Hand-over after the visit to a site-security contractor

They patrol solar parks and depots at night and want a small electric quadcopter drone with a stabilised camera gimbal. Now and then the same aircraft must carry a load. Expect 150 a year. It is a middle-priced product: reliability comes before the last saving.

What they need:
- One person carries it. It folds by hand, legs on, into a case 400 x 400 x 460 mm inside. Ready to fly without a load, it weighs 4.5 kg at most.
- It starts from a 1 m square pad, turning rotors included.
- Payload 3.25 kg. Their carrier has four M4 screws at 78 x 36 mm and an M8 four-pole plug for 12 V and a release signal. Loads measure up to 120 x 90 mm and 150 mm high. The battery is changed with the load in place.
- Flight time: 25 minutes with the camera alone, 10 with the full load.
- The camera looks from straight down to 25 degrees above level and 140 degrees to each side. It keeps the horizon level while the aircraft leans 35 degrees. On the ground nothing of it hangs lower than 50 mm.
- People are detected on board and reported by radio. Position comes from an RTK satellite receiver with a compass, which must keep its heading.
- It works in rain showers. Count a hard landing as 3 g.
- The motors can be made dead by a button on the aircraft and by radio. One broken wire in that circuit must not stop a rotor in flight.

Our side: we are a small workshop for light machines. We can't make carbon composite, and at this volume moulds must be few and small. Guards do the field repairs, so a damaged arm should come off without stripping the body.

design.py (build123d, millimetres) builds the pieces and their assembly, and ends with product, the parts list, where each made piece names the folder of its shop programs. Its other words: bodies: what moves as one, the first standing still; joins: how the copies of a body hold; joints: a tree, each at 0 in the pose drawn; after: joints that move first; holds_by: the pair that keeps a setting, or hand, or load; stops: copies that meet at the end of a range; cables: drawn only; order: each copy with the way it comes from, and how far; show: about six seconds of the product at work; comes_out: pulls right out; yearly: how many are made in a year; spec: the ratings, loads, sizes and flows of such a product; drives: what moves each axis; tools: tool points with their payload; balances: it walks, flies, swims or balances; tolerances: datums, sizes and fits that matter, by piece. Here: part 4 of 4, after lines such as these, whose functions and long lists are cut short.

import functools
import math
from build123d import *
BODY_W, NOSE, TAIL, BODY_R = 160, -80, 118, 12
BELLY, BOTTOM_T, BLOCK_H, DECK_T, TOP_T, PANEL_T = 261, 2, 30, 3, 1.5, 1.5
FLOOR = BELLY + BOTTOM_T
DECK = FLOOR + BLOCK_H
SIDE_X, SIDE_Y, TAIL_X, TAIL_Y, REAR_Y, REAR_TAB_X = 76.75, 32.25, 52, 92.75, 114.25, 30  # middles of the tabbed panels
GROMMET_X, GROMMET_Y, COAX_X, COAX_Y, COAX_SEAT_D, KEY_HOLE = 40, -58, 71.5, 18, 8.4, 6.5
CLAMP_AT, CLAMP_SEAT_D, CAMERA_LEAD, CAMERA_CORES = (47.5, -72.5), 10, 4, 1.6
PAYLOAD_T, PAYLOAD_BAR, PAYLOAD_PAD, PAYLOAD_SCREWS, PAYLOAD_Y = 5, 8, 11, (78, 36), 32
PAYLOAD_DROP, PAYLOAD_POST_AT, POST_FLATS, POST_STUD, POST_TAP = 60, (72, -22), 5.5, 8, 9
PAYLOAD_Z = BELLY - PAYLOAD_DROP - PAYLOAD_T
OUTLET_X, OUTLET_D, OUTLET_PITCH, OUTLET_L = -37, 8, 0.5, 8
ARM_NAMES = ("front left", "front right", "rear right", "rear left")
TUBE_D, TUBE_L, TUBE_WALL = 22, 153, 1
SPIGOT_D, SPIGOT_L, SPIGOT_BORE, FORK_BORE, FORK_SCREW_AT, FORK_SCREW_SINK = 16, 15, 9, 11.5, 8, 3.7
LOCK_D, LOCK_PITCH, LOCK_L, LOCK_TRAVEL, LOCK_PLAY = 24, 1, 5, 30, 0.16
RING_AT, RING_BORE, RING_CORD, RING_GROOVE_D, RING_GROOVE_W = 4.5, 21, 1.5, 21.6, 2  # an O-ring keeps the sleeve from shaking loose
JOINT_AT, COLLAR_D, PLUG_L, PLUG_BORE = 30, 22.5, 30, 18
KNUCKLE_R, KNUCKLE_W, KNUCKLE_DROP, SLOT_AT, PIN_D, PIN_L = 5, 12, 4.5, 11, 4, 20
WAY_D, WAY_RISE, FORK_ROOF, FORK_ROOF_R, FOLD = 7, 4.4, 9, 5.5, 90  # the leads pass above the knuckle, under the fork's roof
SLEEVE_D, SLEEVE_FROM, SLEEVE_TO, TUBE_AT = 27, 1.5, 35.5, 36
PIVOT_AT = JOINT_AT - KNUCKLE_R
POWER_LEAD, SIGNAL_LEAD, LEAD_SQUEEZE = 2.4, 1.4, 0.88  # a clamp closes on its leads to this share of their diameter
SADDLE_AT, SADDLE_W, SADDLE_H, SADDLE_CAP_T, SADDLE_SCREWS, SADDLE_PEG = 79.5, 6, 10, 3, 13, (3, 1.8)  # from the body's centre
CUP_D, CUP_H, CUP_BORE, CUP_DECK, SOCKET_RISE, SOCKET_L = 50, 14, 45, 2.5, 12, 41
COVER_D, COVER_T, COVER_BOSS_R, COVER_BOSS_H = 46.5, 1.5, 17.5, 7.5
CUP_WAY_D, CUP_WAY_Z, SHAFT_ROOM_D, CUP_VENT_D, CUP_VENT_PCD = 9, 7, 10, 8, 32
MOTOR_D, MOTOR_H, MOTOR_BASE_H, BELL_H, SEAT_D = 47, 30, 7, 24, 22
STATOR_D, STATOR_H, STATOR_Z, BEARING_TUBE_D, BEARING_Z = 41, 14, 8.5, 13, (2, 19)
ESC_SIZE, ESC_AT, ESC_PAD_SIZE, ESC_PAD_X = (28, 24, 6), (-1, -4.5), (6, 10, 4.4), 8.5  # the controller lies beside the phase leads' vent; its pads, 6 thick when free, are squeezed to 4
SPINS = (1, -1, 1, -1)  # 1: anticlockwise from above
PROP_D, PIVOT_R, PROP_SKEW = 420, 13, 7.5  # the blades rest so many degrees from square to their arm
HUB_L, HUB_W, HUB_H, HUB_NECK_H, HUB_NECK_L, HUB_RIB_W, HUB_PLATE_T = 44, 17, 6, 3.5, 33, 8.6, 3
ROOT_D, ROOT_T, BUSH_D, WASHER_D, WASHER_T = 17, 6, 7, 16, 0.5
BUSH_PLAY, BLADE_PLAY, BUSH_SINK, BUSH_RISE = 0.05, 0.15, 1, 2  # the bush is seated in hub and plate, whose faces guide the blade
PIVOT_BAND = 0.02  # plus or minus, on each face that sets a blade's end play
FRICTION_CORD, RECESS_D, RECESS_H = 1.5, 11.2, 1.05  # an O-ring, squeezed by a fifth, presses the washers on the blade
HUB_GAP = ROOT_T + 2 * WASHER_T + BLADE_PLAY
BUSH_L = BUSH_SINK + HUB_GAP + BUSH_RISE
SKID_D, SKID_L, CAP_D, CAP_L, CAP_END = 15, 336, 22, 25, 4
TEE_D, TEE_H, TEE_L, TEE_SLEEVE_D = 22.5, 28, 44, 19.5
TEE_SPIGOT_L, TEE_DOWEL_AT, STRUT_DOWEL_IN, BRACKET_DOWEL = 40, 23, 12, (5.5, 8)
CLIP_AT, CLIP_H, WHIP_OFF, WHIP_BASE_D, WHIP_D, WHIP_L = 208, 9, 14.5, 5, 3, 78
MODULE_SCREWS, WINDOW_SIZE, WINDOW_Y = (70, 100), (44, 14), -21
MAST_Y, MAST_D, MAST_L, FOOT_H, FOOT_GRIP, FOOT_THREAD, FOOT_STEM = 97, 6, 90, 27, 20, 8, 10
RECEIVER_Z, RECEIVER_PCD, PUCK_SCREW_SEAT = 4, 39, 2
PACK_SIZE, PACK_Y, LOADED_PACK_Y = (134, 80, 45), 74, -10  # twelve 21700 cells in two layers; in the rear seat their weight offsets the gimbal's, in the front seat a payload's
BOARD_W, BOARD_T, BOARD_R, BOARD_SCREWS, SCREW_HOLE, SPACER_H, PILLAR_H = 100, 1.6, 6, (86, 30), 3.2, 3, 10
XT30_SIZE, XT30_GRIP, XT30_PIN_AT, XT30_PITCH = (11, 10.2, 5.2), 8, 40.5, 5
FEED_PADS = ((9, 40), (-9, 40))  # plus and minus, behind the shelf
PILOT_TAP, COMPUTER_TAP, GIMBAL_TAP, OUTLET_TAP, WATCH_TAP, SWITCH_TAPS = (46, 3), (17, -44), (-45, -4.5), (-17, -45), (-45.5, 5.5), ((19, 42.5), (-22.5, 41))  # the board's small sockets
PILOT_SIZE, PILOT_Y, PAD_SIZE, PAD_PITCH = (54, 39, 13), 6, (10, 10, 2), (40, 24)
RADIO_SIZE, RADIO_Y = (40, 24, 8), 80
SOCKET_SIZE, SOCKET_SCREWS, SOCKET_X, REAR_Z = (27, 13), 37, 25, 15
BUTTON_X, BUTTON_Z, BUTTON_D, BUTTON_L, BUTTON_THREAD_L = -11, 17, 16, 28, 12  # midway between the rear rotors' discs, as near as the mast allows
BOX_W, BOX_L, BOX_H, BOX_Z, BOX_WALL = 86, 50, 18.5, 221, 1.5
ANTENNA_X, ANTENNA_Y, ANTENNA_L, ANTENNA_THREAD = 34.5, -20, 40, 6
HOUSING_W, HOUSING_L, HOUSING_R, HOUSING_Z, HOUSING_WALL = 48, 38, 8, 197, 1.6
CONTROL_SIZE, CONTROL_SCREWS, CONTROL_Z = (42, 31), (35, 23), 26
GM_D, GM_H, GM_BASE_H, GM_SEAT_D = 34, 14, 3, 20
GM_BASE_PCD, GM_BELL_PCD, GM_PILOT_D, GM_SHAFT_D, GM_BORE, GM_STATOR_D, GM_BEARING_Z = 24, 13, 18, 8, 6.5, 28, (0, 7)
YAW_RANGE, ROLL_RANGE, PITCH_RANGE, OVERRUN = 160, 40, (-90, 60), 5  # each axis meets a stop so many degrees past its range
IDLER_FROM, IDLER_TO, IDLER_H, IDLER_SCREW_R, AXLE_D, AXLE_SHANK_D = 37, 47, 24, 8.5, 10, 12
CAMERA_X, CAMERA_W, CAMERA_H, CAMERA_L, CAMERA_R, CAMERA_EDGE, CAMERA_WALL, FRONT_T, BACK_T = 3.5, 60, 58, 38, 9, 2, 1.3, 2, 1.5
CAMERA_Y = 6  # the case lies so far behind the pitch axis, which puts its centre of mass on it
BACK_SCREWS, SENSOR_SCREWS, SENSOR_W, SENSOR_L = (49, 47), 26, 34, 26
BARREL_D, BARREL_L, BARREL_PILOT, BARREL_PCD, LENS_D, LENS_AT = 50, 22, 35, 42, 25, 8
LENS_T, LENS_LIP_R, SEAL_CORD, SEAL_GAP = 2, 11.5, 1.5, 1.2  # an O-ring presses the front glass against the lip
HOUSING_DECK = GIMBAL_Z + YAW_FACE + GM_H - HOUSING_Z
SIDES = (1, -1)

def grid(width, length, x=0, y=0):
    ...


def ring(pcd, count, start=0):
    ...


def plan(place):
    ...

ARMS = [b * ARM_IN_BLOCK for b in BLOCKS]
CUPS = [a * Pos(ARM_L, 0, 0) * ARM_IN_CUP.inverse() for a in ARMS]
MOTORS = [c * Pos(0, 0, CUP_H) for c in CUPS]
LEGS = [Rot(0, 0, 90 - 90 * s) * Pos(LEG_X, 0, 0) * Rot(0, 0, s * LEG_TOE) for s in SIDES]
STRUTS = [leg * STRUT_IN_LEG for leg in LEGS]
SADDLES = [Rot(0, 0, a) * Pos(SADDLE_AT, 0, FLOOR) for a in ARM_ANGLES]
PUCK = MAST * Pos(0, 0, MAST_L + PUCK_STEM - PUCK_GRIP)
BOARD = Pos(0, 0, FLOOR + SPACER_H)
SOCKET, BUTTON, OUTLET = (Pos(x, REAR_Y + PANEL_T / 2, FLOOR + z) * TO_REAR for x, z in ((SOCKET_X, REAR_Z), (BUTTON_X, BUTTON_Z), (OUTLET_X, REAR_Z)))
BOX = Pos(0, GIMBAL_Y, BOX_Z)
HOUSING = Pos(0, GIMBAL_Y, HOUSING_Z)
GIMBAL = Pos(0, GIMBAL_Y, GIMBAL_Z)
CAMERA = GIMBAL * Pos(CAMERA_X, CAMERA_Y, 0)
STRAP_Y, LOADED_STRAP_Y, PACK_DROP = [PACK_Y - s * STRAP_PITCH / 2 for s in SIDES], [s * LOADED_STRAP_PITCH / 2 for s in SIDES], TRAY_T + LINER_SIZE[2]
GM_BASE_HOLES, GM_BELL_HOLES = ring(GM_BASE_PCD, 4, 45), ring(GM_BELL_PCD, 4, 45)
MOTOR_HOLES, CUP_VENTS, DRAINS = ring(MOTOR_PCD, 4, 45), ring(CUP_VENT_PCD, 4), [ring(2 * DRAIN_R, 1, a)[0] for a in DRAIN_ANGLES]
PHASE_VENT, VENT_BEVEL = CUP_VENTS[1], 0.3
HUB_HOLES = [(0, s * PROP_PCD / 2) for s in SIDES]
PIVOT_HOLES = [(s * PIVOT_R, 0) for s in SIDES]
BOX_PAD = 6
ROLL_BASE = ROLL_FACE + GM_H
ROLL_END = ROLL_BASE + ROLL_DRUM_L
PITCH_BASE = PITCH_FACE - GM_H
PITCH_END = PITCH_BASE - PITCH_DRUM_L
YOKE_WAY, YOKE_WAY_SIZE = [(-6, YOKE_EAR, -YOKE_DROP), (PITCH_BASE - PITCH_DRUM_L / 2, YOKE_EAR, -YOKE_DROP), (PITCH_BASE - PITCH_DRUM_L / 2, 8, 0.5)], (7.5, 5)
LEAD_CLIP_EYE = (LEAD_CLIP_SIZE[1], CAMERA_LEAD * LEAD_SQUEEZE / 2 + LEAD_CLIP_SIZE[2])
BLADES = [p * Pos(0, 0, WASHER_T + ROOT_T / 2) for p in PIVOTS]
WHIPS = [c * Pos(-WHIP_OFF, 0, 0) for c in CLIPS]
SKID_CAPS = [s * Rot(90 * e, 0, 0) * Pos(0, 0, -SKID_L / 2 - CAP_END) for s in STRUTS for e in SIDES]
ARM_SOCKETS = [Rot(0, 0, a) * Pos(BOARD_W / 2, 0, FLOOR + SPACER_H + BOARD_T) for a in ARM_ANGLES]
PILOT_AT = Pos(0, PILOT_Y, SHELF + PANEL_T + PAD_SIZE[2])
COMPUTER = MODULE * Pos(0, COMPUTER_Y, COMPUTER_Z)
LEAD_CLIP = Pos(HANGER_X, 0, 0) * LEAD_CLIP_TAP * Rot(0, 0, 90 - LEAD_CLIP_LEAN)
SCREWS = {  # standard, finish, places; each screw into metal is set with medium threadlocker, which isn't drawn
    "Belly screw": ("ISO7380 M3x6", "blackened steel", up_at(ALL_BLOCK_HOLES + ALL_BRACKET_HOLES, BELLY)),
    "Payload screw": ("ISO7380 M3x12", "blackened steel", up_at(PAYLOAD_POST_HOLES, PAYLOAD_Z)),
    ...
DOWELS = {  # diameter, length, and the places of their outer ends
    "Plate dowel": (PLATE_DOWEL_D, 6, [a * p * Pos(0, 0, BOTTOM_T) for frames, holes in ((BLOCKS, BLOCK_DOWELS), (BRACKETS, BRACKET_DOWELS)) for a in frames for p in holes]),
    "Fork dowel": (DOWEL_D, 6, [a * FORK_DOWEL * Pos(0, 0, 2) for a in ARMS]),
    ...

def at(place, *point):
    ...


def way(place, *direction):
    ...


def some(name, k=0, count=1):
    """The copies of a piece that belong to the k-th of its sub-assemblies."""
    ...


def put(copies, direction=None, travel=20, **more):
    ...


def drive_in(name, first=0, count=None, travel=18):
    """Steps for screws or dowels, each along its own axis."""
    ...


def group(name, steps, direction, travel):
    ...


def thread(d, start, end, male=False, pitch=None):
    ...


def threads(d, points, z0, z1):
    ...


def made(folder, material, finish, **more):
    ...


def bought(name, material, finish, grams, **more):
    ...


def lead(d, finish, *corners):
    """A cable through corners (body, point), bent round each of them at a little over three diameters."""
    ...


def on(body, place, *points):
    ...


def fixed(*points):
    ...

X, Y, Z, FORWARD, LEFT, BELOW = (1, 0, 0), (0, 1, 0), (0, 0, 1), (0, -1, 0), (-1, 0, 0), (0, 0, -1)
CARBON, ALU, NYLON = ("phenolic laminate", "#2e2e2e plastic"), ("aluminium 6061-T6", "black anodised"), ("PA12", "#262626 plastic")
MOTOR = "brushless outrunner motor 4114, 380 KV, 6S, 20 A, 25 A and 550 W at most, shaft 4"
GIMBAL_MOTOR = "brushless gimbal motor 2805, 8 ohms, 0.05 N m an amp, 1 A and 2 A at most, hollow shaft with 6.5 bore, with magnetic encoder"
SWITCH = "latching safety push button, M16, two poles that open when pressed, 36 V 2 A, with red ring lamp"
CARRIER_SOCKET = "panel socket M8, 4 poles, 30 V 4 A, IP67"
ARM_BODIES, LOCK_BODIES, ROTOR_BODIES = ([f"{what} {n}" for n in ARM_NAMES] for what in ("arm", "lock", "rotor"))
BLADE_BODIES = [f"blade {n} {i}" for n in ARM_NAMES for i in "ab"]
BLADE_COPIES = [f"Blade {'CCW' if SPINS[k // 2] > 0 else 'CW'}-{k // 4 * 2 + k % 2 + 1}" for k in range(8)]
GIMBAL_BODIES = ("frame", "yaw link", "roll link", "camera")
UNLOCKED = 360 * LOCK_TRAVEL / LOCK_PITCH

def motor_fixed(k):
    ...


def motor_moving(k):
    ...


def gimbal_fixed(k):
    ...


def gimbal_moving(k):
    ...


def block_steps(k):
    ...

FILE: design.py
def arm_steps(k):
    out, across = way(ARMS[k], *X), way(ARMS[k], *Y)
    tongue = [put(some("Hinge tongue", k)), put(some("Tongue grommet", k), out, PLUG_L + 10), *[put(c, way(ARMS[k], 0, s, 0)) for c, s in zip(some("Friction washer", k, 2), SIDES)]]
    # The controller is plugged to its leads below the cup and swung up onto its pads; the cover closes last, on thermal paste, and touches no lead
    pod = [put(some("Motor cup", k)), put(some("Pod grommet", k), way(ARMS[k], *LEFT), 25), put(some("Vent grommet", k), BELOW), put(motor_fixed(k) + motor_moving(k), Z), *drive_in("Motor screw", 4 * k, 4),
           put(some("Controller pad", k, 2), BELOW), put(some("Speed controller", k), BELOW), put(some("Cup cover", k), BELOW, 15), *drive_in("Cup screw", 2 * k, 2)]
    return group(ARM_BODIES[k], [put(some("Hinge fork", k)), put(some("Fork grommet", k), out, JOINT_AT + 5), put(some("Sleeve ring", k), out, JOINT_AT), *group(f"tongue {k + 1}", tongue, out, 20), put(some("Hinge pin", k), across, 25),
                                 put(some("Arm tube", k), out, PLUG_L + 5), *drive_in("Tongue dowel", k, 1), put(some("Lock sleeve", k), out, TUBE_AT + TUBE_L), *group(f"pod {k + 1}", pod, out, 20), *drive_in("Cup dowel", k, 1)], out, 60)


def propeller_steps(k):
    """Blades are weighed and paired within 0.05 g; the whole propeller is trimmed on a balancer, on its centre bore, before it is fitted."""
    washers = some("Blade washer", k, 4)
    return group(f"propeller {k + 1}", [put(some("Propeller hub", k)), *drive_in("Hub screw", 2 * k, 2), put(some("Pivot bush", k, 2), Z), put(washers[::2], Z), put(BLADE_COPIES[2 * k:2 * k + 2], Z),
                                        put(washers[1::2], Z), put(some("Friction ring", k, 2), Z), put(some("Hub plate", k), Z), *drive_in("Pivot screw", 2 * k, 2)], Z, 20)


def leg_steps(k):
    down = way(STRUTS[k], *BELOW)
    clip = [put(some("Antenna clip", k)), put(some("Whip antenna", k), way(STRUTS[k], *Z), WHIP_L + CLIP_H + 2)]
    steps = [put(some("Leg bracket", k)), *drive_in("Plate dowel", 8 + 2 * k, 2), put(some("Strut", k), down, 35), *drive_in("Strut dowel", k, 1), *group(f"clip {k + 1}", clip, down, CLIP_AT + 5),
             put(some("Tee", k), down, TEE_SPIGOT_L + 5), *drive_in("Tee dowel", k, 1), put(some("Skid", k), way(STRUTS[k], *Y), SKID_L / 2 + TEE_L), *drive_in("Skid dowel", k, 1),
             *[put(f"Skid cap-{i + 1}", way(SKID_CAPS[i], *BELOW), CAP_L) for i in (2 * k, 2 * k + 1)]]
    return [{"group": f"leg {k + 1}", "steps": steps}, put(f"@leg {k + 1}", path=[[0, 0, BOTTOM_T + 0.5], [30 * v for v in way(LEGS[k], *X)]])]


CAMERA_STEPS = [put("Camera case-1"), put(gimbal_fixed(2) + gimbal_moving(2), LEFT), *drive_in("Rotor screw", 8, 4, CAMERA_W + 5), put("Shaft grommet-3", X, CAMERA_W + 5), put(["Idler bearing inner-1", "Idler bearing outer-1"], X),
                *group("lens", [put("Lens barrel-1"), put("Front glass-1", Y), put("Lens seal-1", Y)], FORWARD, 20), *drive_in("Barrel screw", travel=45),
                *group("sensor", [put("Camera module-1"), put("Core clip-1", X), put("Camera back-1", Y), *drive_in("Camera screw", 0, 4)], Y, 45), *drive_in("Camera screw", 4, 4)]
YOKE_STEPS = [put("Yoke-1"), put("Rotor plate-2", FORWARD), put("Stator ring-3", LEFT), put(gimbal_fixed(1) + gimbal_moving(1), Y), *drive_in("Rotor screw", 4, 4), put("Shaft grommet-2", FORWARD),
              *group("camera", CAMERA_STEPS, X, 80), *drive_in("Stator screw", 8, 4), put("Drum cap-2", LEFT),
              put("Idler arm-1", X), *drive_in("Yoke screw", travel=28), put("Idler axle-1", X, 25), *drive_in("Axle screw"), put("Cable boot-1", X, 25)]
YAW_ARM_STEPS = [put("Yaw arm-1"), put("Rotor plate-1", BELOW, 30), put("Stator ring-2", Y)]
HOUSING_STEPS = [put("Yaw housing-1"), put("Stator ring-1", Z, 25), put(gimbal_fixed(0) + gimbal_moving(0), BELOW, 25), *drive_in("Stator screw", 0, 4, 25), put("Gimbal board-1", Z), *drive_in("Control screw")]
GIMBAL_STEPS = [put("Mount box-1"), put(some("Video antenna", 0, 2), BELOW), put(some("Damper", 0, 4), Z, 25), *group("yaw motor", HOUSING_STEPS, Z, 45), *group("yaw arm", YAW_ARM_STEPS, BELOW, 20),
                *drive_in("Rotor screw", 0, 4, 28), put("Shaft grommet-1", BELOW, 30), put("Yaw cap-1", BELOW), *group("yoke", YOKE_STEPS, FORWARD, 70), *drive_in("Stator screw", 4, 4), put("Drum cap-1", Y),
                *group("hood", [put("Mount hood-1"), put(some("Clinch nut", 0, 2), BELOW, 5)], Z, 25), *drive_in("Hood screw")]
REAR_STEPS = [put("Rear panel-1"), put("Battery socket-1", FORWARD), *drive_in("Socket screw"), put(["Safety switch-1", "Safety button-1"], Y, 40), put("Switch nut-1", FORWARD, 40),
              put("Carrier socket-1", Y), put("Carrier nut-1", FORWARD)]
MAST_STEPS = [put("Mast-1"), put("Puck base-1", Z), *drive_in("Mast dowel", 1, 1), put("Satellite receiver-1", Z), put("Puck cap-1", Z), *drive_in("Puck screw")]
TOP_STEPS = [put("Top plate-1"), put("Mast doubler-1", BELOW), *group("mast foot", [put("Mast foot-1"), *drive_in("Foot dowel")], Z, 20), put("Mast nut-1", BELOW),
             *group("module base", [put("Module base-1"), put("Window seal-1", BELOW)], Z, 20), put("Computer-1", Z), *drive_in("Computer screw"), put("Module cover-1", Z, 25), *drive_in("Module screw"), *group("mast", MAST_STEPS, Z, 25), *drive_in("Mast dowel", 0, 1)]

PILOT_Z, JOINT_WAY = at(PILOT_AT)[2] + PILOT_SIZE[2] / 2, WAY_RISE - 0.7
PILOT_FRONT, PILOT_REAR, COMPUTER_PORT = PILOT_Y - PILOT_SIZE[1] / 2, PILOT_Y + PILOT_SIZE[1] / 2, at(COMPUTER, 0, -39.5, BOARD_T + 2.2)
BOX_WAY, FEED_Z, TAP_Z = BOX_Z + BOX_H - 2.5, FLOOR + REAR_Z, at(BOARD)[2] + BOARD_T + 6


def slack(start):
    """Two loose turns and a half inside the arm's tube: 40 mm of lead, of which folding takes 14, and lowering the controller 30."""
    return [(70 + 6 * i, *ring(15 if 0 < i < 16 else 9, 6, start)[i % 6]) for i in range(17)]


def phase_lead(k, side):
    """From the windings through the vent's grommet, and in one bend into the controller's side: 25 mm, with no slack to pinch."""
    x, y, z = side * POWER_LEAD / 2, PHASE_VENT[1] + (1.2 if side else -0.9), COVER_T + (2.4 if side else 3.6)
    return lead(POWER_LEAD, "black plastic", *on(ARM_BODIES[k], CUPS[k], (x, y, CUP_H + STATOR_Z - 1), (x, y, z), (4 * x, ESC_AT[1] + ESC_SIZE[1] / 2, z)))


def arm_leads(k):
    """Gripped at the saddle; from there they slide through the fork, and draw their slack from the tube."""
    arm, body, cables = ARMS[k], ARM_BODIES[k], []
    esc = ESC_AT[0] - ESC_SIZE[0] / 2
    for v, start, finish in ((-1.25, 180, "red plastic"), (1.25, 0, "black plastic")):
        pole = math.copysign(XT30_PITCH / 2, v)
        cables.append(lead(POWER_LEAD, finish, *on("frame", ARM_SOCKETS[k], (XT30_GRIP, pole, 2.6), (13, pole, 2.6)), *on("frame", SADDLES[k], (-7, pole, SADDLE_H), (7, pole, SADDLE_H)),
                           *on("frame", arm, (-4, v, -0.7), (SLOT_AT - 4, v, -0.7)), *on(body, arm, (PIVOT_AT - 2, v, JOINT_WAY), (50, v, JOINT_WAY), *slack(start), (182, -v, -3)), *on(body, CUPS[k], (esc, -v, 6))))
    x, y = (math.copysign(1, v) for v in plan(arm))
    cables.append(lead(SIGNAL_LEAD, "white plastic", *fixed((x * PILOT_SIZE[0] / 2, PILOT_Y + 12 * y, PILOT_Z), (x * 34, PILOT_Y + 12 * y, PILOT_Z)), *on("frame", SADDLES[k], (-19, 0, SADDLE_H + 4), (-6, 0, SADDLE_H), (5, 0, SADDLE_H)),
                       *on("frame", arm, (-7, 0, 2), (SLOT_AT - 4, 0, 2)), *on(body, arm, (PIVOT_AT - 2, 0, JOINT_WAY + 2.3), (50, 0, JOINT_WAY + 2.3), *slack(90), (182, 0, -5.2)), *on(body, CUPS[k], (esc, 0, 3.8))))
    return cables + [phase_lead(k, side) for side in (-1, 0, 1)]


def battery_leads(s, pad, finish):
    """The pack's own lead, whose loop behind the tail is drawn out when the pack is in its front seat; and on from the socket to the board."""
    x, loop, low = SOCKET_X + s * 6.5, TAIL + 36, FEED_Z - 44
    return [lead(6.3, finish, *fixed((x, PACK_Y + PACK_SIZE[1] / 2, low), (x, loop, low), (x + s * 48, loop, low), (x + s * 48, loop, FEED_Z), (x, loop, FEED_Z), (x, REAR_Y + 15.7, FEED_Z))),
            lead(6.3, finish, *fixed((x, REAR_Y - 11.2, FEED_Z), (x, 92, FEED_Z), (*pad, DECK + 1), at(BOARD, *pad, BOARD_T)))]


def from_computer(x, level, *loop):
    """Out of the module's window and round the nose, with slack to lift the top plate by 100 mm."""
    _, y, z = COMPUTER_PORT
    return fixed((x, y, z), (x, WINDOW_Y, z), (x, WINDOW_Y, level), *[(*p, level) for p in loop])


def to_gimbal(s):
    """Down through a grommet and over the box's apron to the gimbal board."""
    x, y = s * (GROMMET_X - 0.5), GROMMET_Y - 0.5
    return fixed((x, y, 282), (x, y, BOX_WAY + 2)) + on("frame", HOUSING, (s * 16, 28, BOX_WAY - HOUSING_Z), (s * 6, 12, BOX_WAY - HOUSING_Z), (s * 6, 12, CONTROL_Z + BOARD_T + 4))


def down_the_yaw_arm(x, e):
    """From the gimbal board through the yaw shaft to the roll drum, laid off the middle of its way by x and e."""
    return on("frame", HOUSING, (x, e, CONTROL_Z)) + on("yaw link", GIMBAL * Pos(x, e, e), (0, 0, 68), (0, 28, 53.5), (0, ROLL_END - 3.8, 24))


def through_the_yoke(e):
    """On through the roll shaft and the yoke's tunnel to the pitch drum."""
    (_, back, low), (side, _, _), _ = YOKE_WAY
    return (down_the_yaw_arm(e, 0.9) + on("yaw link", GIMBAL, (e, ROLL_END - 2.5, 0))
            + on("roll link", GIMBAL * Pos(0, 0, e), (0, back - 2.5, 0), (-10.5, back - 1.35, low - 0.4), (side + 12, back, low), (side + 1, back - 10, low + 1.2)))


def gimbal_leads(s, finish):
    """One harness to each of the yaw, roll and pitch motors."""
    return [lead(1.6, finish, *on("frame", HOUSING, (s, 7, CONTROL_Z), (s, 7, HOUSING_DECK + 3.5))),
            lead(1.6, finish, *down_the_yaw_arm(0.9 * s, -0.9), *on("yaw link", GIMBAL, (0.9 * s, ROLL_END - 5.2, 12), (0.9 * s, ROLL_BASE + 4.2, 7.5))),
            lead(1.6, finish, *through_the_yoke(1.7 * s), *on("roll link", GIMBAL, (PITCH_BASE - 4.6, 15, 1.7 * s), (PITCH_BASE - 4.2, 7.5, 1.7 * s)))]


def held(datum, *faces):
    """Plane faces that keep their place to the datum face within the pivot's band."""
    return {"datums": [datum], "features": [{"at": face, "place": PIVOT_BAND} for face in faces]}


ON_BUSH, ON_WASHER = BUSH_D / 2 - 1, WASHER_D / 2 - 1.5  # from a pivot's axis to a point on the faces that bear
product = {
    "name": "Quadcopter with three-axis camera gimbal",
    "yearly": 150,
    "balances": True,
    "pieces": {
        "Bottom plate": made("bottom_plate", *CARBON), "Deck plate": made("deck_plate", *CARBON), "Top plate": made("top_plate", *CARBON),
        "Front panel": made("front_panel", *CARBON), "Side panel": made("side_panel", *CARBON), "Rear panel": made("rear_panel", *CARBON), "Shelf": made("shelf", *CARBON),
        "Arm tube": made("arm_tube", *CARBON), "Strut": made("strut", "FR4", "#2e2e2e plastic"), "Skid": made("skid", "FR4", "#2e2e2e plastic"), "Mast doubler": made("mast_doubler", *CARBON),
        "Mast": made("mast", "aluminium 7075-T6", "black anodised"),
        "Corner block": made("corner_block", *ALU), "Payload mount": made("payload_mount", *ALU), "Lead saddle": made("lead_saddle", *NYLON), "Lead clamp": made("lead_clamp", *NYLON),
        "Hinge fork": made("hinge_fork", "aluminium 7075-T6", "black anodised"),
        "Hinge tongue": made("hinge_tongue", "aluminium 7075-T6", "black anodised", threads=[thread(LOCK_D, (JOINT_AT, 0, 0), (JOINT_AT + LOCK_L, 0, 0), True, LOCK_PITCH)]),

        "Lock sleeve": made("lock_sleeve", *ALU, threads=[thread(LOCK_D, (JOINT_AT, 0, 0), (SLEEVE_TO, 0, 0), False, LOCK_PITCH)]),
        "Motor cup": made("motor_cup", *ALU), "Cup cover": made("cup_cover", *ALU), "Propeller hub": made("propeller_hub", *ALU), "Hub plate": made("hub_plate", *ALU),
        "Pivot bush": made("pivot_bush", "stainless steel 303", "stainless steel"),
        "Blade CCW": made("blade_ccw", "PA6-GF30", "#303030 plastic"), "Blade CW": made("blade_cw", "PA6-GF30", "#303030 plastic"),
        "Leg bracket": made("leg_bracket", *ALU), "Tee": made("tee", *NYLON), "Skid cap": made("skid_cap", "rubber EPDM", "black rubber"), "Antenna clip": made("antenna_clip", *NYLON),
        "Module base": made("module_base", *NYLON), "Module cover": made("module_cover", "PA12", "#f4f2ee plastic"),
        "Mast foot": made("mast_foot", *ALU), "Puck base": made("puck_base", *NYLON), "Puck cap": made("puck_cap", *NYLON),
        "Power board": made("power_board", "FR4", "green plastic"), "Battery tray": made("battery_tray", *NYLON),
        "Hanger": made("hanger", *ALU), "Hanger pad": made("hanger_pad", *ALU), "Mount box": made("mount_box", *ALU), "Mount hood": made("mount_hood", "aluminium 5052-H32", "black anodised"),
        "Yaw housing": made("yaw_housing", *NYLON), "Yaw arm": made("yaw_arm", *NYLON), "Yoke": made("yoke", *NYLON), "Idler arm": made("idler_arm", *NYLON),
        "Yaw cap": made("yaw_cap", *NYLON), "Drum cap": made("drum_cap", *NYLON), "Idler axle": made("idler_axle", *ALU),
        "Stator ring": made("stator_ring", *ALU), "Rotor plate": made("rotor_plate", *ALU), "Camera case": made("camera_case", *ALU),
        "Camera back": made("camera_back", "aluminium 5052-H32", "black anodised"),
        "Lens barrel": made("lens_barrel", "acetal (POM)", "#1e1e1e plastic"),
        "Motor base": bought(MOTOR, "aluminium 7075", "black anodised", 22, threads=threads(3, MOTOR_HOLES, 0, 4.5)),
        "Motor stator": bought(MOTOR, "copper on silicon steel", "copper", 72),
        "Motor bell": bought(MOTOR, "aluminium and steel", "black anodised", 50, threads=threads(3, HUB_HOLES, MOTOR_H, BELL_H + 0.5)),
        "Motor bearing outer": bought(MOTOR, "steel", "steel", 0.7), "Motor bearing inner": bought(MOTOR, "steel", "steel", 0.3), "Motor circlip": bought(MOTOR, "steel", "blackened steel", 0.06),
        "Speed controller": bought("brushless speed controller 40 A, 6S 25.2 V, potted to IP67", "FR4", "black plastic", 14),
        "Gimbal motor base": bought(GIMBAL_MOTOR, "aluminium", "black anodised", 7, threads=threads(2.5, GM_BASE_HOLES, 0, GM_BASE_H)),
        "Gimbal motor stator": bought(GIMBAL_MOTOR, "copper on silicon steel", "copper", 14),
        "Gimbal motor bell": bought(GIMBAL_MOTOR, "aluminium and steel", "black anodised", 16, threads=threads(2.5, GM_BELL_HOLES, GM_H, GM_H - 3)),
        "Gimbal encoder": bought(GIMBAL_MOTOR, "FR4", "green plastic", 0.6),
        "Gimbal bearing outer": bought(GIMBAL_MOTOR, "steel", "steel", 0.5), "Gimbal bearing inner": bought(GIMBAL_MOTOR, "steel", "steel", 0.25),
        "Gimbal board": bought("three-axis gimbal controller board with CAN and inertial sensor ports, 8 to 26 V, 2 A an axis", "FR4", "green plastic", 8),
        "Camera module": bought("4K zoom camera module with inertial sensor, 12 V 3 W", "aluminium and glass", "black plastic", 60, threads=threads(2, grid(SENSOR_SCREWS, SENSOR_SCREWS), 0, 5.5)),
        "Front glass": bought("optical window 25 x 2, coated glass", "glass", "clear", 2.5),
        "Idler bearing inner": {"bought": "BEARING 6800"}, "Idler bearing outer": {"bought": "BEARING 6800"},
        "Computer": bought("detection computer with mesh radio, heat sink and blower, 12 V 15 W, camera port limited to 0.5 A", "FR4 and aluminium", "dark grey plastic", 62),
        "Flight controller": bought("flight controller with inertial sensors and barometer, 5 V 2.5 W", "FR4 in a plastic case", "dark grey plastic", 36),
        "Radio": bought("control and telemetry radio, two antennas, 5 V 1 W", "FR4 in a plastic case", "black plastic", 12),
        "Satellite receiver": bought("RTK satellite receiver with patch antenna and compass, 5 V 0.6 W", "FR4 and ceramic", "green plastic", 24),
        "Video antenna": bought("stud antenna 5.8 GHz, 40 mm, M6", "brass in plastic", "black plastic", 3, threads=[thread(ANTENNA_THREAD, (0, 0, 0), (0, 0, BOX_PAD), True)]),
        "Whip antenna": bought("whip antenna 900 MHz, 78 mm", "brass in plastic", "black plastic", 2),
        "Battery": bought("lithium-ion battery pack 6S2P of 21700 cells, 22.2 V 10 Ah, 120 A burst, with protection board, 125 A fuse and thermistor", "lithium cells", "#202020 plastic", 950),
        "Battery strap": bought("hook-and-loop strap 20 x 450", "fabric", "black fabric", 8, flexible=True),
        "Battery socket": bought("QS8 panel socket, 110 A", "nylon and brass", "black plastic", 16, threads=threads(3, [(s * SOCKET_SCREWS / 2, 0) for s in SIDES], -PANEL_T, -PANEL_T - 4.5)),
        "Battery plug": bought("QS8 anti-spark plug, 110 A", "nylon and brass", "black plastic", 14),
        "Carrier socket": bought(CARRIER_SOCKET, "nickel brass", "nickel", 4, threads=[thread(OUTLET_D, (0, 0, 0), (0, 0, OUTLET_L), True, OUTLET_PITCH)]),
        "Carrier nut": bought(CARRIER_SOCKET, "nickel brass", "nickel", 0.8, threads=[thread(OUTLET_D, (0, 0, 0), (0, 0, 2.5), False, OUTLET_PITCH)]),
        "Arm socket": bought("XT30 board socket, right angle, 30 A", "nylon and brass", "yellow plastic", 1), "Arm plug": bought("XT30 plug, 30 A", "nylon and brass", "yellow plastic", 1),
        "Safety switch": bought(SWITCH, "stainless steel 304", "stainless steel", 14, threads=[thread(BUTTON_D, (0, 0, 0), (0, 0, -BUTTON_THREAD_L), True, 1)]),
        "Safety button": bought(SWITCH, "stainless steel 304", "stainless steel", 1.5),
        "Switch nut": bought(SWITCH, "nickel brass", "nickel", 2.8, threads=[thread(BUTTON_D, (0, 0, 0), (0, 0, 3), False, 1)]),
        "Damper": bought("thin-walled gimbal damping ball 13 x 7, for 6 mm holes, 30 Shore A, 1.2 N/mm", "silicone rubber", "black rubber", 0.55, flexible=True),
        "Gel pad": bought("self-adhesive damping pad 10 x 10 x 2", "foam", "grey rubber", 0.1),
        "Tray liner": bought("self-adhesive rubber pad 12 x 60 x 1", "rubber", "black rubber", 0.85),
        "Controller pad": bought("silicone foam pad 6 x 10 of 6 mm sheet, adhesive on both sides", "foam", "grey rubber", 0.1),
        "Window seal": bought("self-adhesive closed-cell EPDM foam tape 3 x 1.5, 135 long", "foam", "black rubber", 0.1, flexible=True),
        "Lead clip": bought("plastic-coated steel P-clip for a 4 mm cable, 7 wide, for M3", "steel", "black plastic", 0.9),
        "Core clip": bought("self-adhesive wire clip 8 x 6, for 1.6 mm", "nylon", "black plastic", 0.1),
        "Grommet": bought("rubber grommet for a 12 mm hole, 12 x 8, 2 mm panel", "rubber", "black rubber", 0.95, flexible=True),
        "Coax grommet": bought("rubber grommet for a 5 mm hole, 5 x 3, 1.5 mm panel", "rubber", "black rubber", 0.2, flexible=True),
        **{name: bought(f"nylon sleeve grommet for a {hole} mm hole, bore {hole - 1.4:g}", "nylon", "black plastic", 0.1) for name, hole in (("Pod grommet", CUP_WAY_D), ("Vent grommet", CUP_VENT_D), ("Fork grommet", SPIGOT_BORE), ("Tongue grommet", WAY_D))},
        "Shaft grommet": bought(f"nylon sleeve grommet for a {GM_BORE} mm hole, thin-walled, bore 5.5", "nylon", "black plastic", 0.06),
        "Strain relief": bought("strain relief bushing, hole 8 x 7.3, round cord 3.8", "pa6", "black plastic", 0.54),
        "Cable boot": bought("ribbed bend relief boot for a 4 mm cable and a 7.5 mm hole", "rubber", "black rubber", 0.9, flexible=True),
        "Friction washer": bought("polyurethane washer 4.3 x 8 x 2, 90 Shore A", "polyurethane rubber", "black rubber", 0.09),
        "Cable tie": bought("cable tie 2.5 x 100, nylon, 80 N", "nylon", "black plastic", 0.3, flexible=True),
        "Blade washer": bought("glass-filled ptfe thrust washer 7.1 x 16 x 0.5", "PTFE", "black plastic", 0.18),
        "Tail post": bought("aluminium round spacer M3 x 30, threaded, outside 6", "aluminium", "black anodised", 1.7, threads=threads(3, [(0, 0)], 0, BLOCK_H)),
        "Payload post": bought("cold-drawn steel hexagon standoff M3 x 60, male and female, 5.5 across flats", "steel", "zinc steel", 12.3,
                               threads=[thread(3, (0, 0, 0), (0, 0, POST_STUD), True), thread(3, (0, 0, -PAYLOAD_DROP), (0, 0, POST_TAP - PAYLOAD_DROP))]),
        "Shelf pillar": bought("aluminium round spacer M3 x 10, threaded, outside 6", "aluminium", "aluminium", 0.6, threads=threads(3, [(0, 0)], 0, PILLAR_H)),
        "Panel washer": bought("aluminium finishing washer M3, 6.5 x 2", "aluminium", "black anodised", 0.14),
        "Board spacer": bought("aluminium round spacer M3 x 3, plain, outside 6", "aluminium", "aluminium", 0.2),
        "Hinge pin": {"bought": f"ISO2338 {PIN_D}x{PIN_L}"}, "Mast nut": {"bought": "ISO4035 M8x1"}, "Clinch nut": {"bought": "CLINCH M3"},
        "Tray nut": {"bought": "ISO10511 M3"}, "Post nut": {"bought": "ISO10511 M3"}, "Friction ring": {"bought": f"ORING {BUSH_D}x{FRICTION_CORD}"},
        "Lens seal": {"bought": f"ORING {LENS_D - 2 * SEAL_CORD:g}x{SEAL_CORD}"}, "Sleeve ring": {"bought": f"ORING {RING_BORE}x{RING_CORD}"},
        **{name: {"bought": standard, "finish": finish} for name, (standard, finish, _) in SCREWS.items()},
        **{name: {"bought": f"ISO2338 {d}x{length}"} for name, (d, length, _) in DOWELS.items()},
    },
    "bodies": {
        "frame": ["Bottom plate-1"],
        **{body: [c for n in ("Hinge tongue", "Tongue grommet", "Tongue dowel", "Arm tube", "Motor cup", "Cup dowel", "Pod grommet", "Vent grommet", "Cup cover", "Speed controller") for c in some(n, k)]
           + motor_fixed(k) + some("Motor screw", k, 4) + some("Cup screw", k, 2) + some("Controller pad", k, 2) + some("Friction washer", k, 2) for k, body in enumerate(ARM_BODIES)},
        **{body: some("Lock sleeve", k) for k, body in enumerate(LOCK_BODIES)},
        **{body: motor_moving(k) + some("Propeller hub", k) + some("Hub plate", k) + some("Blade washer", k, 4) + [c for n in ("Pivot bush", "Friction ring", "Pivot screw", "Hub screw") for c in some(n, k, 2)]
           for k, body in enumerate(ROTOR_BODIES)},
        **{body: [copy] for body, copy in zip(BLADE_BODIES, BLADE_COPIES)},
        "yaw link": ["Yaw arm-1", "Yaw cap-1", "Drum cap-1", "Rotor plate-1", "Shaft grommet-1", "Stator ring-2", *gimbal_moving(0), *some("Rotor screw", 0, 4), *gimbal_fixed(1), *some("Stator screw", 1, 4)],
        "roll link": ["Yoke-1", "Idler arm-1", "Drum cap-2", "Idler axle-1", "Cable boot-1", "Idler bearing inner-1", "Rotor plate-2", "Shaft grommet-2", "Stator ring-3", *some("Yoke screw", 0, 2), *some("Axle screw", 0, 2),
                      *gimbal_moving(1), *some("Rotor screw", 1, 4), *gimbal_fixed(2), *some("Stator screw", 2, 4)],
        "camera": ["Camera case-1", "Camera back-1", "Camera module-1", "Core clip-1", "Shaft grommet-3", "Lens barrel-1", "Front glass-1", "Lens seal-1", "Idler bearing outer-1", *some("Camera screw", 0, 8), *some("Barrel screw", 0, 4), *gimbal_moving(2), *some("Rotor screw", 2, 4)],
        "button": ["Safety button-1"],
    },
    "joins": [
        *[[f"{a}-{k}", f"{b}-{k}", how] for k in range(1, 5) for a, b, how in (("Arm tube", "Hinge tongue", "glue"), ("Arm tube", "Motor cup", "glue"), ("Vent grommet", "Motor cup", "glue"),
                                                                               ("Pod grommet", "Motor cup", "glue"), ("Fork grommet", "Hinge fork", "glue"), ("Tongue grommet", "Hinge tongue", "glue"),
                                                                               ("Hinge pin", "Hinge fork", "press"), ("Arm plug", "Arm socket", "press"), ("Fork dowel", "Corner block", "press"),
                                                                               ("Tongue dowel", "Hinge tongue", "press"), ("Cup dowel", "Motor cup", "press"))],
        *[[f"{a}-{k}", f"{b}-{k}", "glue"] for k in (1, 2) for a, b in (("Strut", "Leg bracket"), ("Strut", "Tee"), ("Skid", "Tee"), ("Antenna clip", "Strut"), ("Whip antenna", "Antenna clip"), ("Tee dowel", "Tee"), ("Skid dowel", "Tee"))],
        *[[pad, f"{other}-{k + 1}", "glue"] for k in range(4) for pad in some("Controller pad", k, 2) for other in ("Motor cup", "Speed controller")],
        *[[insert, link, "glue"] for insert, link in zip(some("Stator ring", 0, 3) + some("Rotor plate", 0, 2), ("Yaw housing-1", "Yaw arm-1", "Yoke-1", "Yaw arm-1", "Yoke-1"))],
        *[[f"Shaft grommet-{k}", f"Gimbal motor bell-{k}", "glue"] for k in (1, 2, 3)],
        *[[f"Strut dowel-{k}", f"Leg bracket-{k}", "press"] for k in (1, 2)],
        *[[dowel, seat, "press"] for k, seat in enumerate(some("Corner block", 0, 4) + some("Leg bracket", 0, 2)) for dowel in some("Plate dowel", k, 2)],
        *[[f"Skid cap-{k + 1}", f"Skid-{k // 2 + 1}", "press"] for k in range(4)],
        *[[c, other, how] for name, count, other, how in (("Arm socket", 4, "Power board-1", "solder"), ("Gel pad", 4, "Shelf-1", "glue"), ("Gel pad", 4, "Flight controller-1", "glue"),
                                                          ("Tray liner", 4, "Battery tray-1", "glue"), ("Clinch nut", 2, "Mount hood-1", "press"), ("Grommet", 2, "Bottom plate-1", "snap"),
                                                          ("Coax grommet", 2, "Bottom plate-1", "snap"), ("Lead saddle", 4, "Bottom plate-1", "glue"),
                                                          ("Damper", 4, "Mount box-1", "snap"), ("Damper", 4, "Yaw housing-1", "snap"), ("Battery strap", 2, "Battery-1", "tie"),
                                                          ("Battery strap", 2, "Battery tray-1", "tie")) for c in some(name, 0, count)],
        ["Radio-1", "Bottom plate-1", "glue"], ["Battery plug-1", "Battery socket-1", "press"], ["Window seal-1", "Module base-1", "glue"], ["Core clip-1", "Camera module-1", "glue"],
        ["Mast doubler-1", "Top plate-1", "glue"], ["Mast-1", "Mast foot-1", "glue"], ["Mast-1", "Puck base-1", "glue"], ["Mast dowel-2", "Puck base-1", "glue"], ["Mast dowel-1", "Mast foot-1", "press"],
        ["Foot dowel-1", "Mast foot-1", "press"], ["Strain relief-1", "Bottom plate-1", "snap"], ["Cable boot-1", "Idler axle-1", "press"],
        ["Yaw cap-1", "Yaw arm-1", "snap"], ["Drum cap-1", "Yaw arm-1", "snap"], ["Drum cap-2", "Yoke-1", "snap"],
        ["Idler bearing outer-1", "Camera case-1", "press"], ["Idler bearing inner-1", "Idler axle-1", "glue"],
    ],
    "joints": [
        *[{"name": f"fold {n}", "type": "hinge", "on": "frame", "moves": ARM_BODIES[k], "at": at(ARMS[k], PIVOT_AT, 0, -KNUCKLE_DROP), "axis": way(ARMS[k], *Y), "range": [0, FOLD],
           "after": {LOCK_BODIES[k]: UNLOCKED}, "holds_by": [f"Lock sleeve-{k + 1}", f"Hinge fork-{k + 1}"]} for k, n in enumerate(ARM_NAMES)],
        *[{"name": body, "type": "screw", "on": ARM_BODIES[k], "moves": body, "at": at(ARMS[k]), "axis": way(ARMS[k], *X), "pitch": LOCK_PITCH, "range": [0, UNLOCKED], "comes_out": True}
          for k, body in enumerate(LOCK_BODIES)],
        *[{"name": body, "type": "hinge", "on": ARM_BODIES[k], "moves": body, "at": at(MOTORS[k]), "axis": [0, 0, SPINS[k]]} for k, body in enumerate(ROTOR_BODIES)],
        *[{"name": body, "type": "hinge", "on": ROTOR_BODIES[k // 2], "moves": body, "at": at(BLADES[k]), "axis": Z, "range": [-90, 90], "holds_by": [f"Blade washer-{2 * k + 2}", BLADE_COPIES[k]]}
          for k, body in enumerate(BLADE_BODIES)],
        *[{"name": name, "type": "hinge", "on": GIMBAL_BODIES[k], "moves": GIMBAL_BODIES[k + 1], "at": at(GIMBAL), "axis": axis, "range": span}
          for k, (name, axis, span) in enumerate((("gimbal yaw", Z, [-YAW_RANGE, YAW_RANGE]), ("gimbal roll", Y, [-ROLL_RANGE, ROLL_RANGE]), ("gimbal pitch", LEFT, list(PITCH_RANGE))))],
        {"name": "safety button", "type": "slide", "on": "frame", "moves": "button", "at": at(BUTTON), "axis": FORWARD, "range": [0, 1.5]},
    ],
    "stops": [{"joint": f"fold {n}", "at": end, "between": [f"Hinge tongue-{k + 1}", f"Hinge fork-{k + 1}"]} for k, n in enumerate(ARM_NAMES) for end in (0, FOLD)],
    "drives": [  # a rotor asks 0.23 N m in hover and 0.42 with the full payload; its controller is set to 25 A, which gives 0.6 N m and 25.6 N: 2.6 times the aircraft's weight in all, twice with a parcel of 1.2 kg, and 1.44 times with the full payload
        *[{"joint": body, "by": [f"Motor base-{k + 1}", f"Motor bell-{k + 1}"], "rated": 0.48, "peak": 0.6, "speed": 5900 * 6} for k, body in enumerate(ROTOR_BODIES)],
        *[{"joint": f"gimbal {name}", "by": [f"Gimbal motor base-{k + 1}", f"Gimbal motor bell-{k + 1}"], "rated": 0.05, "peak": 0.1, "speed": 180} for k, name in enumerate(("yaw", "roll", "pitch"))],
    ],
    "tolerances": {
        "Propeller hub": held([PIVOT_R, ON_WASHER, HUB_H], *[[x, ON_BUSH, HUB_H - BUSH_SINK] for x, _ in PIVOT_HOLES], [0, SEAT_D / 2 - 1, HUB_H + HUB_GAP]),
        "Hub plate": held([PIVOT_R, ON_WASHER, 0], *[[x, ON_BUSH, BUSH_RISE] for x, _ in PIVOT_HOLES]),
        "Pivot bush": held([0, ON_BUSH, 0], [0, ON_BUSH, BUSH_L]),
        **dict.fromkeys(("Blade CCW", "Blade CW"), held([0, ON_WASHER, -ROOT_T / 2], [0, ON_WASHER, ROOT_T / 2])),
    },
    "tools": [{"on": "Payload mount-1", "at": [0, PAYLOAD_Y, PAYLOAD_Z], "payload_kg": 3.25}],  # with the pack in its front seat, the centre of mass then lies 10 mm behind the rotors' centre
    # Rails
    #   22.2 V, 18.5 A in hover, 43 A with the full payload, 108 A at most: battery with its 125 A fuse, QS8 plug for 110 A, 8 AWG pair, shunt on the power board
    #   each arm, 25 A at most: its own cut-off transistor and 30 A fuse on the power board, XT30 plug, 14 AWG pair of robot cable cores (0.08 mm strands in thin ETFE), clamped before the hinge
    #   gimbal, 22.2 V, 6 A at most: its own 7 A fuse on the power board, latched JST VH plug for 10 A, 20 AWG pair in ETFE
    #   12 V, 2.5 A at most: step-down converter for 5 A on the power board, behind a 5 A fuse; computer and camera take 1.5 A through a 2.5 A fuse, the carrier has a 1 A fuse
    #   5 V, 3 A: second converter behind a 2 A fuse of its own, for flight controller, radio and satellite receiver
    # Loads and signals
    #   each rotor motor: three 14 AWG phase leads from the 40 A controller in its cup; that has the arm's pair, and a signal lead from the flight controller, inside the arm
    #   gimbal board: pan, tilt and the aircraft's attitude by a CAN lead from the flight controller; the camera's attitude by a white lead from its inertial sensor, through all three hollow shafts
    #   gimbal motors and their encoders: a black phase lead and a grey encoder lead each, from the gimbal board (2 A an axis), through the hollow shafts
    #   camera: power and video from the computer's limited port, by micro-coaxial cores that lie loose in a braided sleeve (about 100 N mm2 in bending)
    #     265 mm of it hang free between the clip on the right hanger and the boot; over the whole yaw and roll they ask under 0.01 N m and bend to 15 mm radius at least
    #     the sleeve ends in the boot; the cores run on through the axle and in a loop of 100 mm, which takes the pitch, to a clip and the module's socket
    #   carrier socket: 12 V from the power board, and a release signal from the flight controller
    #   antennas: coaxial leads from the computer's mesh radio and from the control radio
    #   satellite receiver: down the mast to the flight controller
    #   safety switch: each pole closes a loop of its own, on a latched plug, and either loop keeps the four cut-off transistors on; pressed or unplugged, it takes the supply from the speed controllers; the avionics stay on
    #     its ring lamp is fed from the arms' outlets, so it burns whenever one is live; the flight controller reads the same line
    #     the flight controller can open each loop too: one at a time to prove the other before a flight, and both on the pilot's radio command, so that nobody reaches under turning rotors
    #   the computer's blower is on its own board
    "cables": [
        *[cable for s, pad, finish in zip(SIDES, FEED_PADS, ("red rubber", "black rubber")) for cable in battery_leads(s, pad, finish)],
        *[cable for k in range(4) for cable in arm_leads(k)],
        lead(2, "black plastic", *fixed((*PILOT_TAP, TAP_Z - 2), (*PILOT_TAP, PILOT_Z), (PILOT_SIZE[0] / 2, PILOT_Y, PILOT_Z))),
        lead(2.4, "black plastic", *from_computer(5.5, 290.5, (-26, -38), (-26, -71), (21, -71), COMPUTER_TAP), *fixed((*COMPUTER_TAP, TAP_Z))),
        lead(1.6, "black plastic", *from_computer(-2, PILOT_Z, (-21, -42), (-21, -65), (-6, -65)), *fixed((-6, PILOT_FRONT, PILOT_Z))),
        lead(2.6, "black plastic", *fixed((-18, PILOT_REAR, PILOT_Z), (-18, 34, PILOT_Z), (-46, 54, 288), (-46, 98, 288), (-26, 98, 286), (-26, 66, 275), (1, 66, 275), (0, MAST_Y, 277), at(PUCK, 0, 0, RECEIVER_Z))),
        lead(1.6, "black plastic", *fixed((18, PILOT_REAR, PILOT_Z), (18, 33, PILOT_Z), (29, 46, 282), (12, 56, FLOOR + 4), (RADIO_SIZE[0] / 5, RADIO_Y - RADIO_SIZE[1] / 2, FLOOR + 4))),
        *[lead(d, "red plastic", *fixed((*tap, TAP_Z - 2), (*tap, FEED_Z), (tap[0] / 2, 55, FEED_Z)), *on("frame", BUTTON, (x, 0, -BUTTON_L - 22), (x, 0, -BUTTON_L - 5))) for d, tap, x in zip((2, 1.6), SWITCH_TAPS, (3.5, -3.5))],
        lead(1.6, "black plastic", *fixed((*WATCH_TAP, TAP_Z - 2), (*WATCH_TAP, PILOT_Z), (-PILOT_SIZE[0] / 2, PILOT_Y, PILOT_Z))),
        lead(2, "black plastic", *fixed((*OUTLET_TAP, TAP_Z), (*OUTLET_TAP, 282), (-35, -28, 282), (-35, 28, 282)), *on("frame", OUTLET, (-1, 0, -50), (-1, 0, -OUTLET_L))),
        lead(1.4, "white plastic", *fixed((-6, PILOT_REAR, PILOT_Z), (-6, 31, PILOT_Z), (-30, 34, 280)), *on("frame", OUTLET, (1.5, 0, -50), (1.5, 0, -OUTLET_L))),
        *[lead(1.4, "black plastic", *fixed((s * RADIO_SIZE[0] / 2, RADIO_Y - 6, FLOOR + 4), (s * 43.5, RADIO_Y - 6, FLOOR + 4), (s * 43.5, 48, FLOOR + 2), (s * 58, 34, FLOOR + 3), (s * COAX_X, COAX_Y, FLOOR + 12), (s * COAX_X, COAX_Y, BELLY - 14)),
               *on("frame", whip, (0, 0, CLIP_H + 14), (0, 0, CLIP_H + 2))) for s, whip in zip(SIDES, WHIPS)],
        *[lead(1.4, "black plastic", *from_computer(s * 17, 285, (s * 8, -75), (s * 34, -73), (s * (GROMMET_X + 1), GROMMET_Y + 1)), *fixed((s * (GROMMET_X + 1), GROMMET_Y + 1, BELLY - 9), (s * 61, -68, 232), (s * 33, -66, BOX_WAY + 1)),
               *on("frame", BOX, (s * ANTENNA_X, 5, BOX_H - 3), (s * ANTENNA_X, ANTENNA_Y, BOX_H - 3), (s * ANTENNA_X, ANTENNA_Y, 5))) for s in SIDES],
        lead(2.6, "black plastic", *fixed((*GIMBAL_TAP, TAP_Z + 5), (*GIMBAL_TAP, 289), (-36, -42, 287)), *to_gimbal(-1)),
        lead(2.6, "black plastic", *fixed((18, PILOT_FRONT, PILOT_Z), (18, -20, PILOT_Z), (32, -36, PILOT_Z)), *to_gimbal(1)),
        lead(CAMERA_LEAD, "black fabric", *from_computer(11, 282, (-5, -42), (-5, -69), (23, -69), (23, -42), (50, -43.5), CLAMP_AT), *fixed((*CLAMP_AT, 246)),
             *on("frame", LEAD_CLIP, *[(LEAD_CLIP_EYE[0], y, LEAD_CLIP_EYE[1]) for y in (-13.5, 14)]), *fixed((72, -52, 193), (75, 0, 152), (80, 12, 112), (81, -18, 98)),
             *on("roll link", GIMBAL, (78, 30, -6), (74, 0, 0), (IDLER_TO - 4, 0, 0))),
        lead(CAMERA_CORES, "grey plastic", *on("roll link", GIMBAL, (IDLER_TO - 4, 0, 0), (24, 0, 0)), *on("camera", GIMBAL, (24, 6, 13), (23.5, -2.5, 21.5), (24, -9.8, 12), (24, -9.8, -14), (23, 1, -23), (22.3, 12.5, -14), (22.3, 12.5, 19.5), (12.5, 12.5, 19.5))),
        *gimbal_leads(1, "black plastic"), *gimbal_leads(-1, "grey plastic"),
        lead(1.6, "white plastic", *through_the_yoke(0), *on("roll link", GIMBAL, (PITCH_BASE - 4.6, 15, 0), (PITCH_END + 1, 0, 0)), *on("camera", CAMERA, (-SENSOR_W / 2, -CAMERA_Y, 0))),
    ],
    "order": [  # each lead is laid with the piece that it ends on; through a shaft, hinge or mast it goes with bare crimped contacts, which then snap into their housing
        put("Bottom plate-1"), put(some("Grommet", 0, 2), Z), put(some("Coax grommet", 0, 2), Z), put("Strain relief-1", BELOW), put(some("Lead saddle", 0, 4), Z),
        *[step for k in range(4) for step in block_steps(k)], *drive_in("Belly screw", 0, 8), *leg_steps(0), *leg_steps(1), *drive_in("Belly screw", 8, 4),
        put(some("Tail post", 0, 2), Z), put(some("Payload post", 0, 4), BELOW), put(some("Post nut", 0, 2), Z),
        put(some("Board spacer", 0, 4), Z), *group("board", [put("Power board-1"), put(some("Arm socket", 0, 4), Z)], Z, 40), put(some("Shelf pillar", 0, 4), Z), *drive_in("Board screw"),
        put("Battery tray-1", BELOW), *drive_in("Tray screw"), put(some("Tray nut", 0, 8), Z), put(some("Tray liner", 0, 4), BELOW),
        *[step for k in range(4) for step in arm_steps(k)], *drive_in("Fork screw"), *[put(some("Arm plug", k), way(ARM_SOCKETS[k], *X), 10) for k in range(4)],
        put(some("Lead clamp", 0, 4), Z), *drive_in("Clamp screw"), put("Front panel-1", Z, 35), put(some("Panel washer", 0, 2), FORWARD, 5), *drive_in("Panel screw", travel=9),
        put("Hanger-1", path=[[0, 0, -80]]), *drive_in("Floor screw", 0, 2), put("Lead clip-1", LEFT, 10), *drive_in("Clip screw"),  # the gimbal waits under the nose while its lead is clipped
        put("Hanger-2", path=[[0, 0, -80]]), *drive_in("Floor screw", 2, 2),
        *group("gimbal", GIMBAL_STEPS, BELOW, 50), put("Hanger pad-1", X, 10), put("Hanger pad-2", LEFT, 10), *drive_in("Cross screw"), *drive_in("Floor screw", 4, 2),
        put("Payload mount-1", BELOW), *drive_in("Payload screw"),
        put(some("Cable tie", 0, 2), in_place="tied"), put("Shelf-1", Z), *drive_in("Shelf screw"), put(some("Gel pad", 0, 4), Z), put("Flight controller-1", Z), put("Radio-1", Z, 35),
        put(some("Side panel", 0, 6), Z, 35), *group("rear panel", REAR_STEPS, Z, 35), put("Deck plate-1", Z), *drive_in("Deck screw"), *drive_in("Ear screw"),
        *group("top", TOP_STEPS, Z, 20), *drive_in("Top screw"),
        put("Battery-1", path=[[0, 0, PACK_DROP + PACK_SIZE[2] - PAYLOAD_DROP + 0.5], [0, 100, 0]]), put(some("Battery strap", 0, 2), in_place="threaded"), put("Battery plug-1", Y),
        *[step for k in range(4) for step in propeller_steps(k)],
    ],
    "show": [
        {"move": {**dict.fromkeys(ROTOR_BODIES, 720), "gimbal pitch": -25}, "seconds": 1.2},
        {"move": {**dict.fromkeys(ROTOR_BODIES, 2160), "gimbal yaw": 85, "gimbal roll": 20, "gimbal pitch": -45}, "seconds": 1.5, "steady": True},
        {"move": {**dict.fromkeys(ROTOR_BODIES, 3960), "gimbal yaw": -85, "gimbal roll": -20, "gimbal pitch": -85}, "seconds": 2, "steady": True},
        {"move": {**dict.fromkeys(ROTOR_BODIES, 5040), "gimbal yaw": 0, "gimbal roll": 0, "gimbal pitch": 0}, "seconds": 1.5},
    ],
    "spec": {"grams": 4000,
             "volts": 22.2, "watts": 960,  # in hover with the full payload
             "loads": [{"on": "Motor cup-1", "newtons": 34, "way": Z, "at": at(MOTORS[0])},
                       {"on": "Payload mount-1", "newtons": 96, "way": BELOW, "at": [0, PAYLOAD_Y, PAYLOAD_Z]},  # the payload at 3 g
                       {"on": "Mount box-1", "newtons": 32, "way": BELOW, "at": at(BOX)}]},  # the gimbal in a hard landing
}
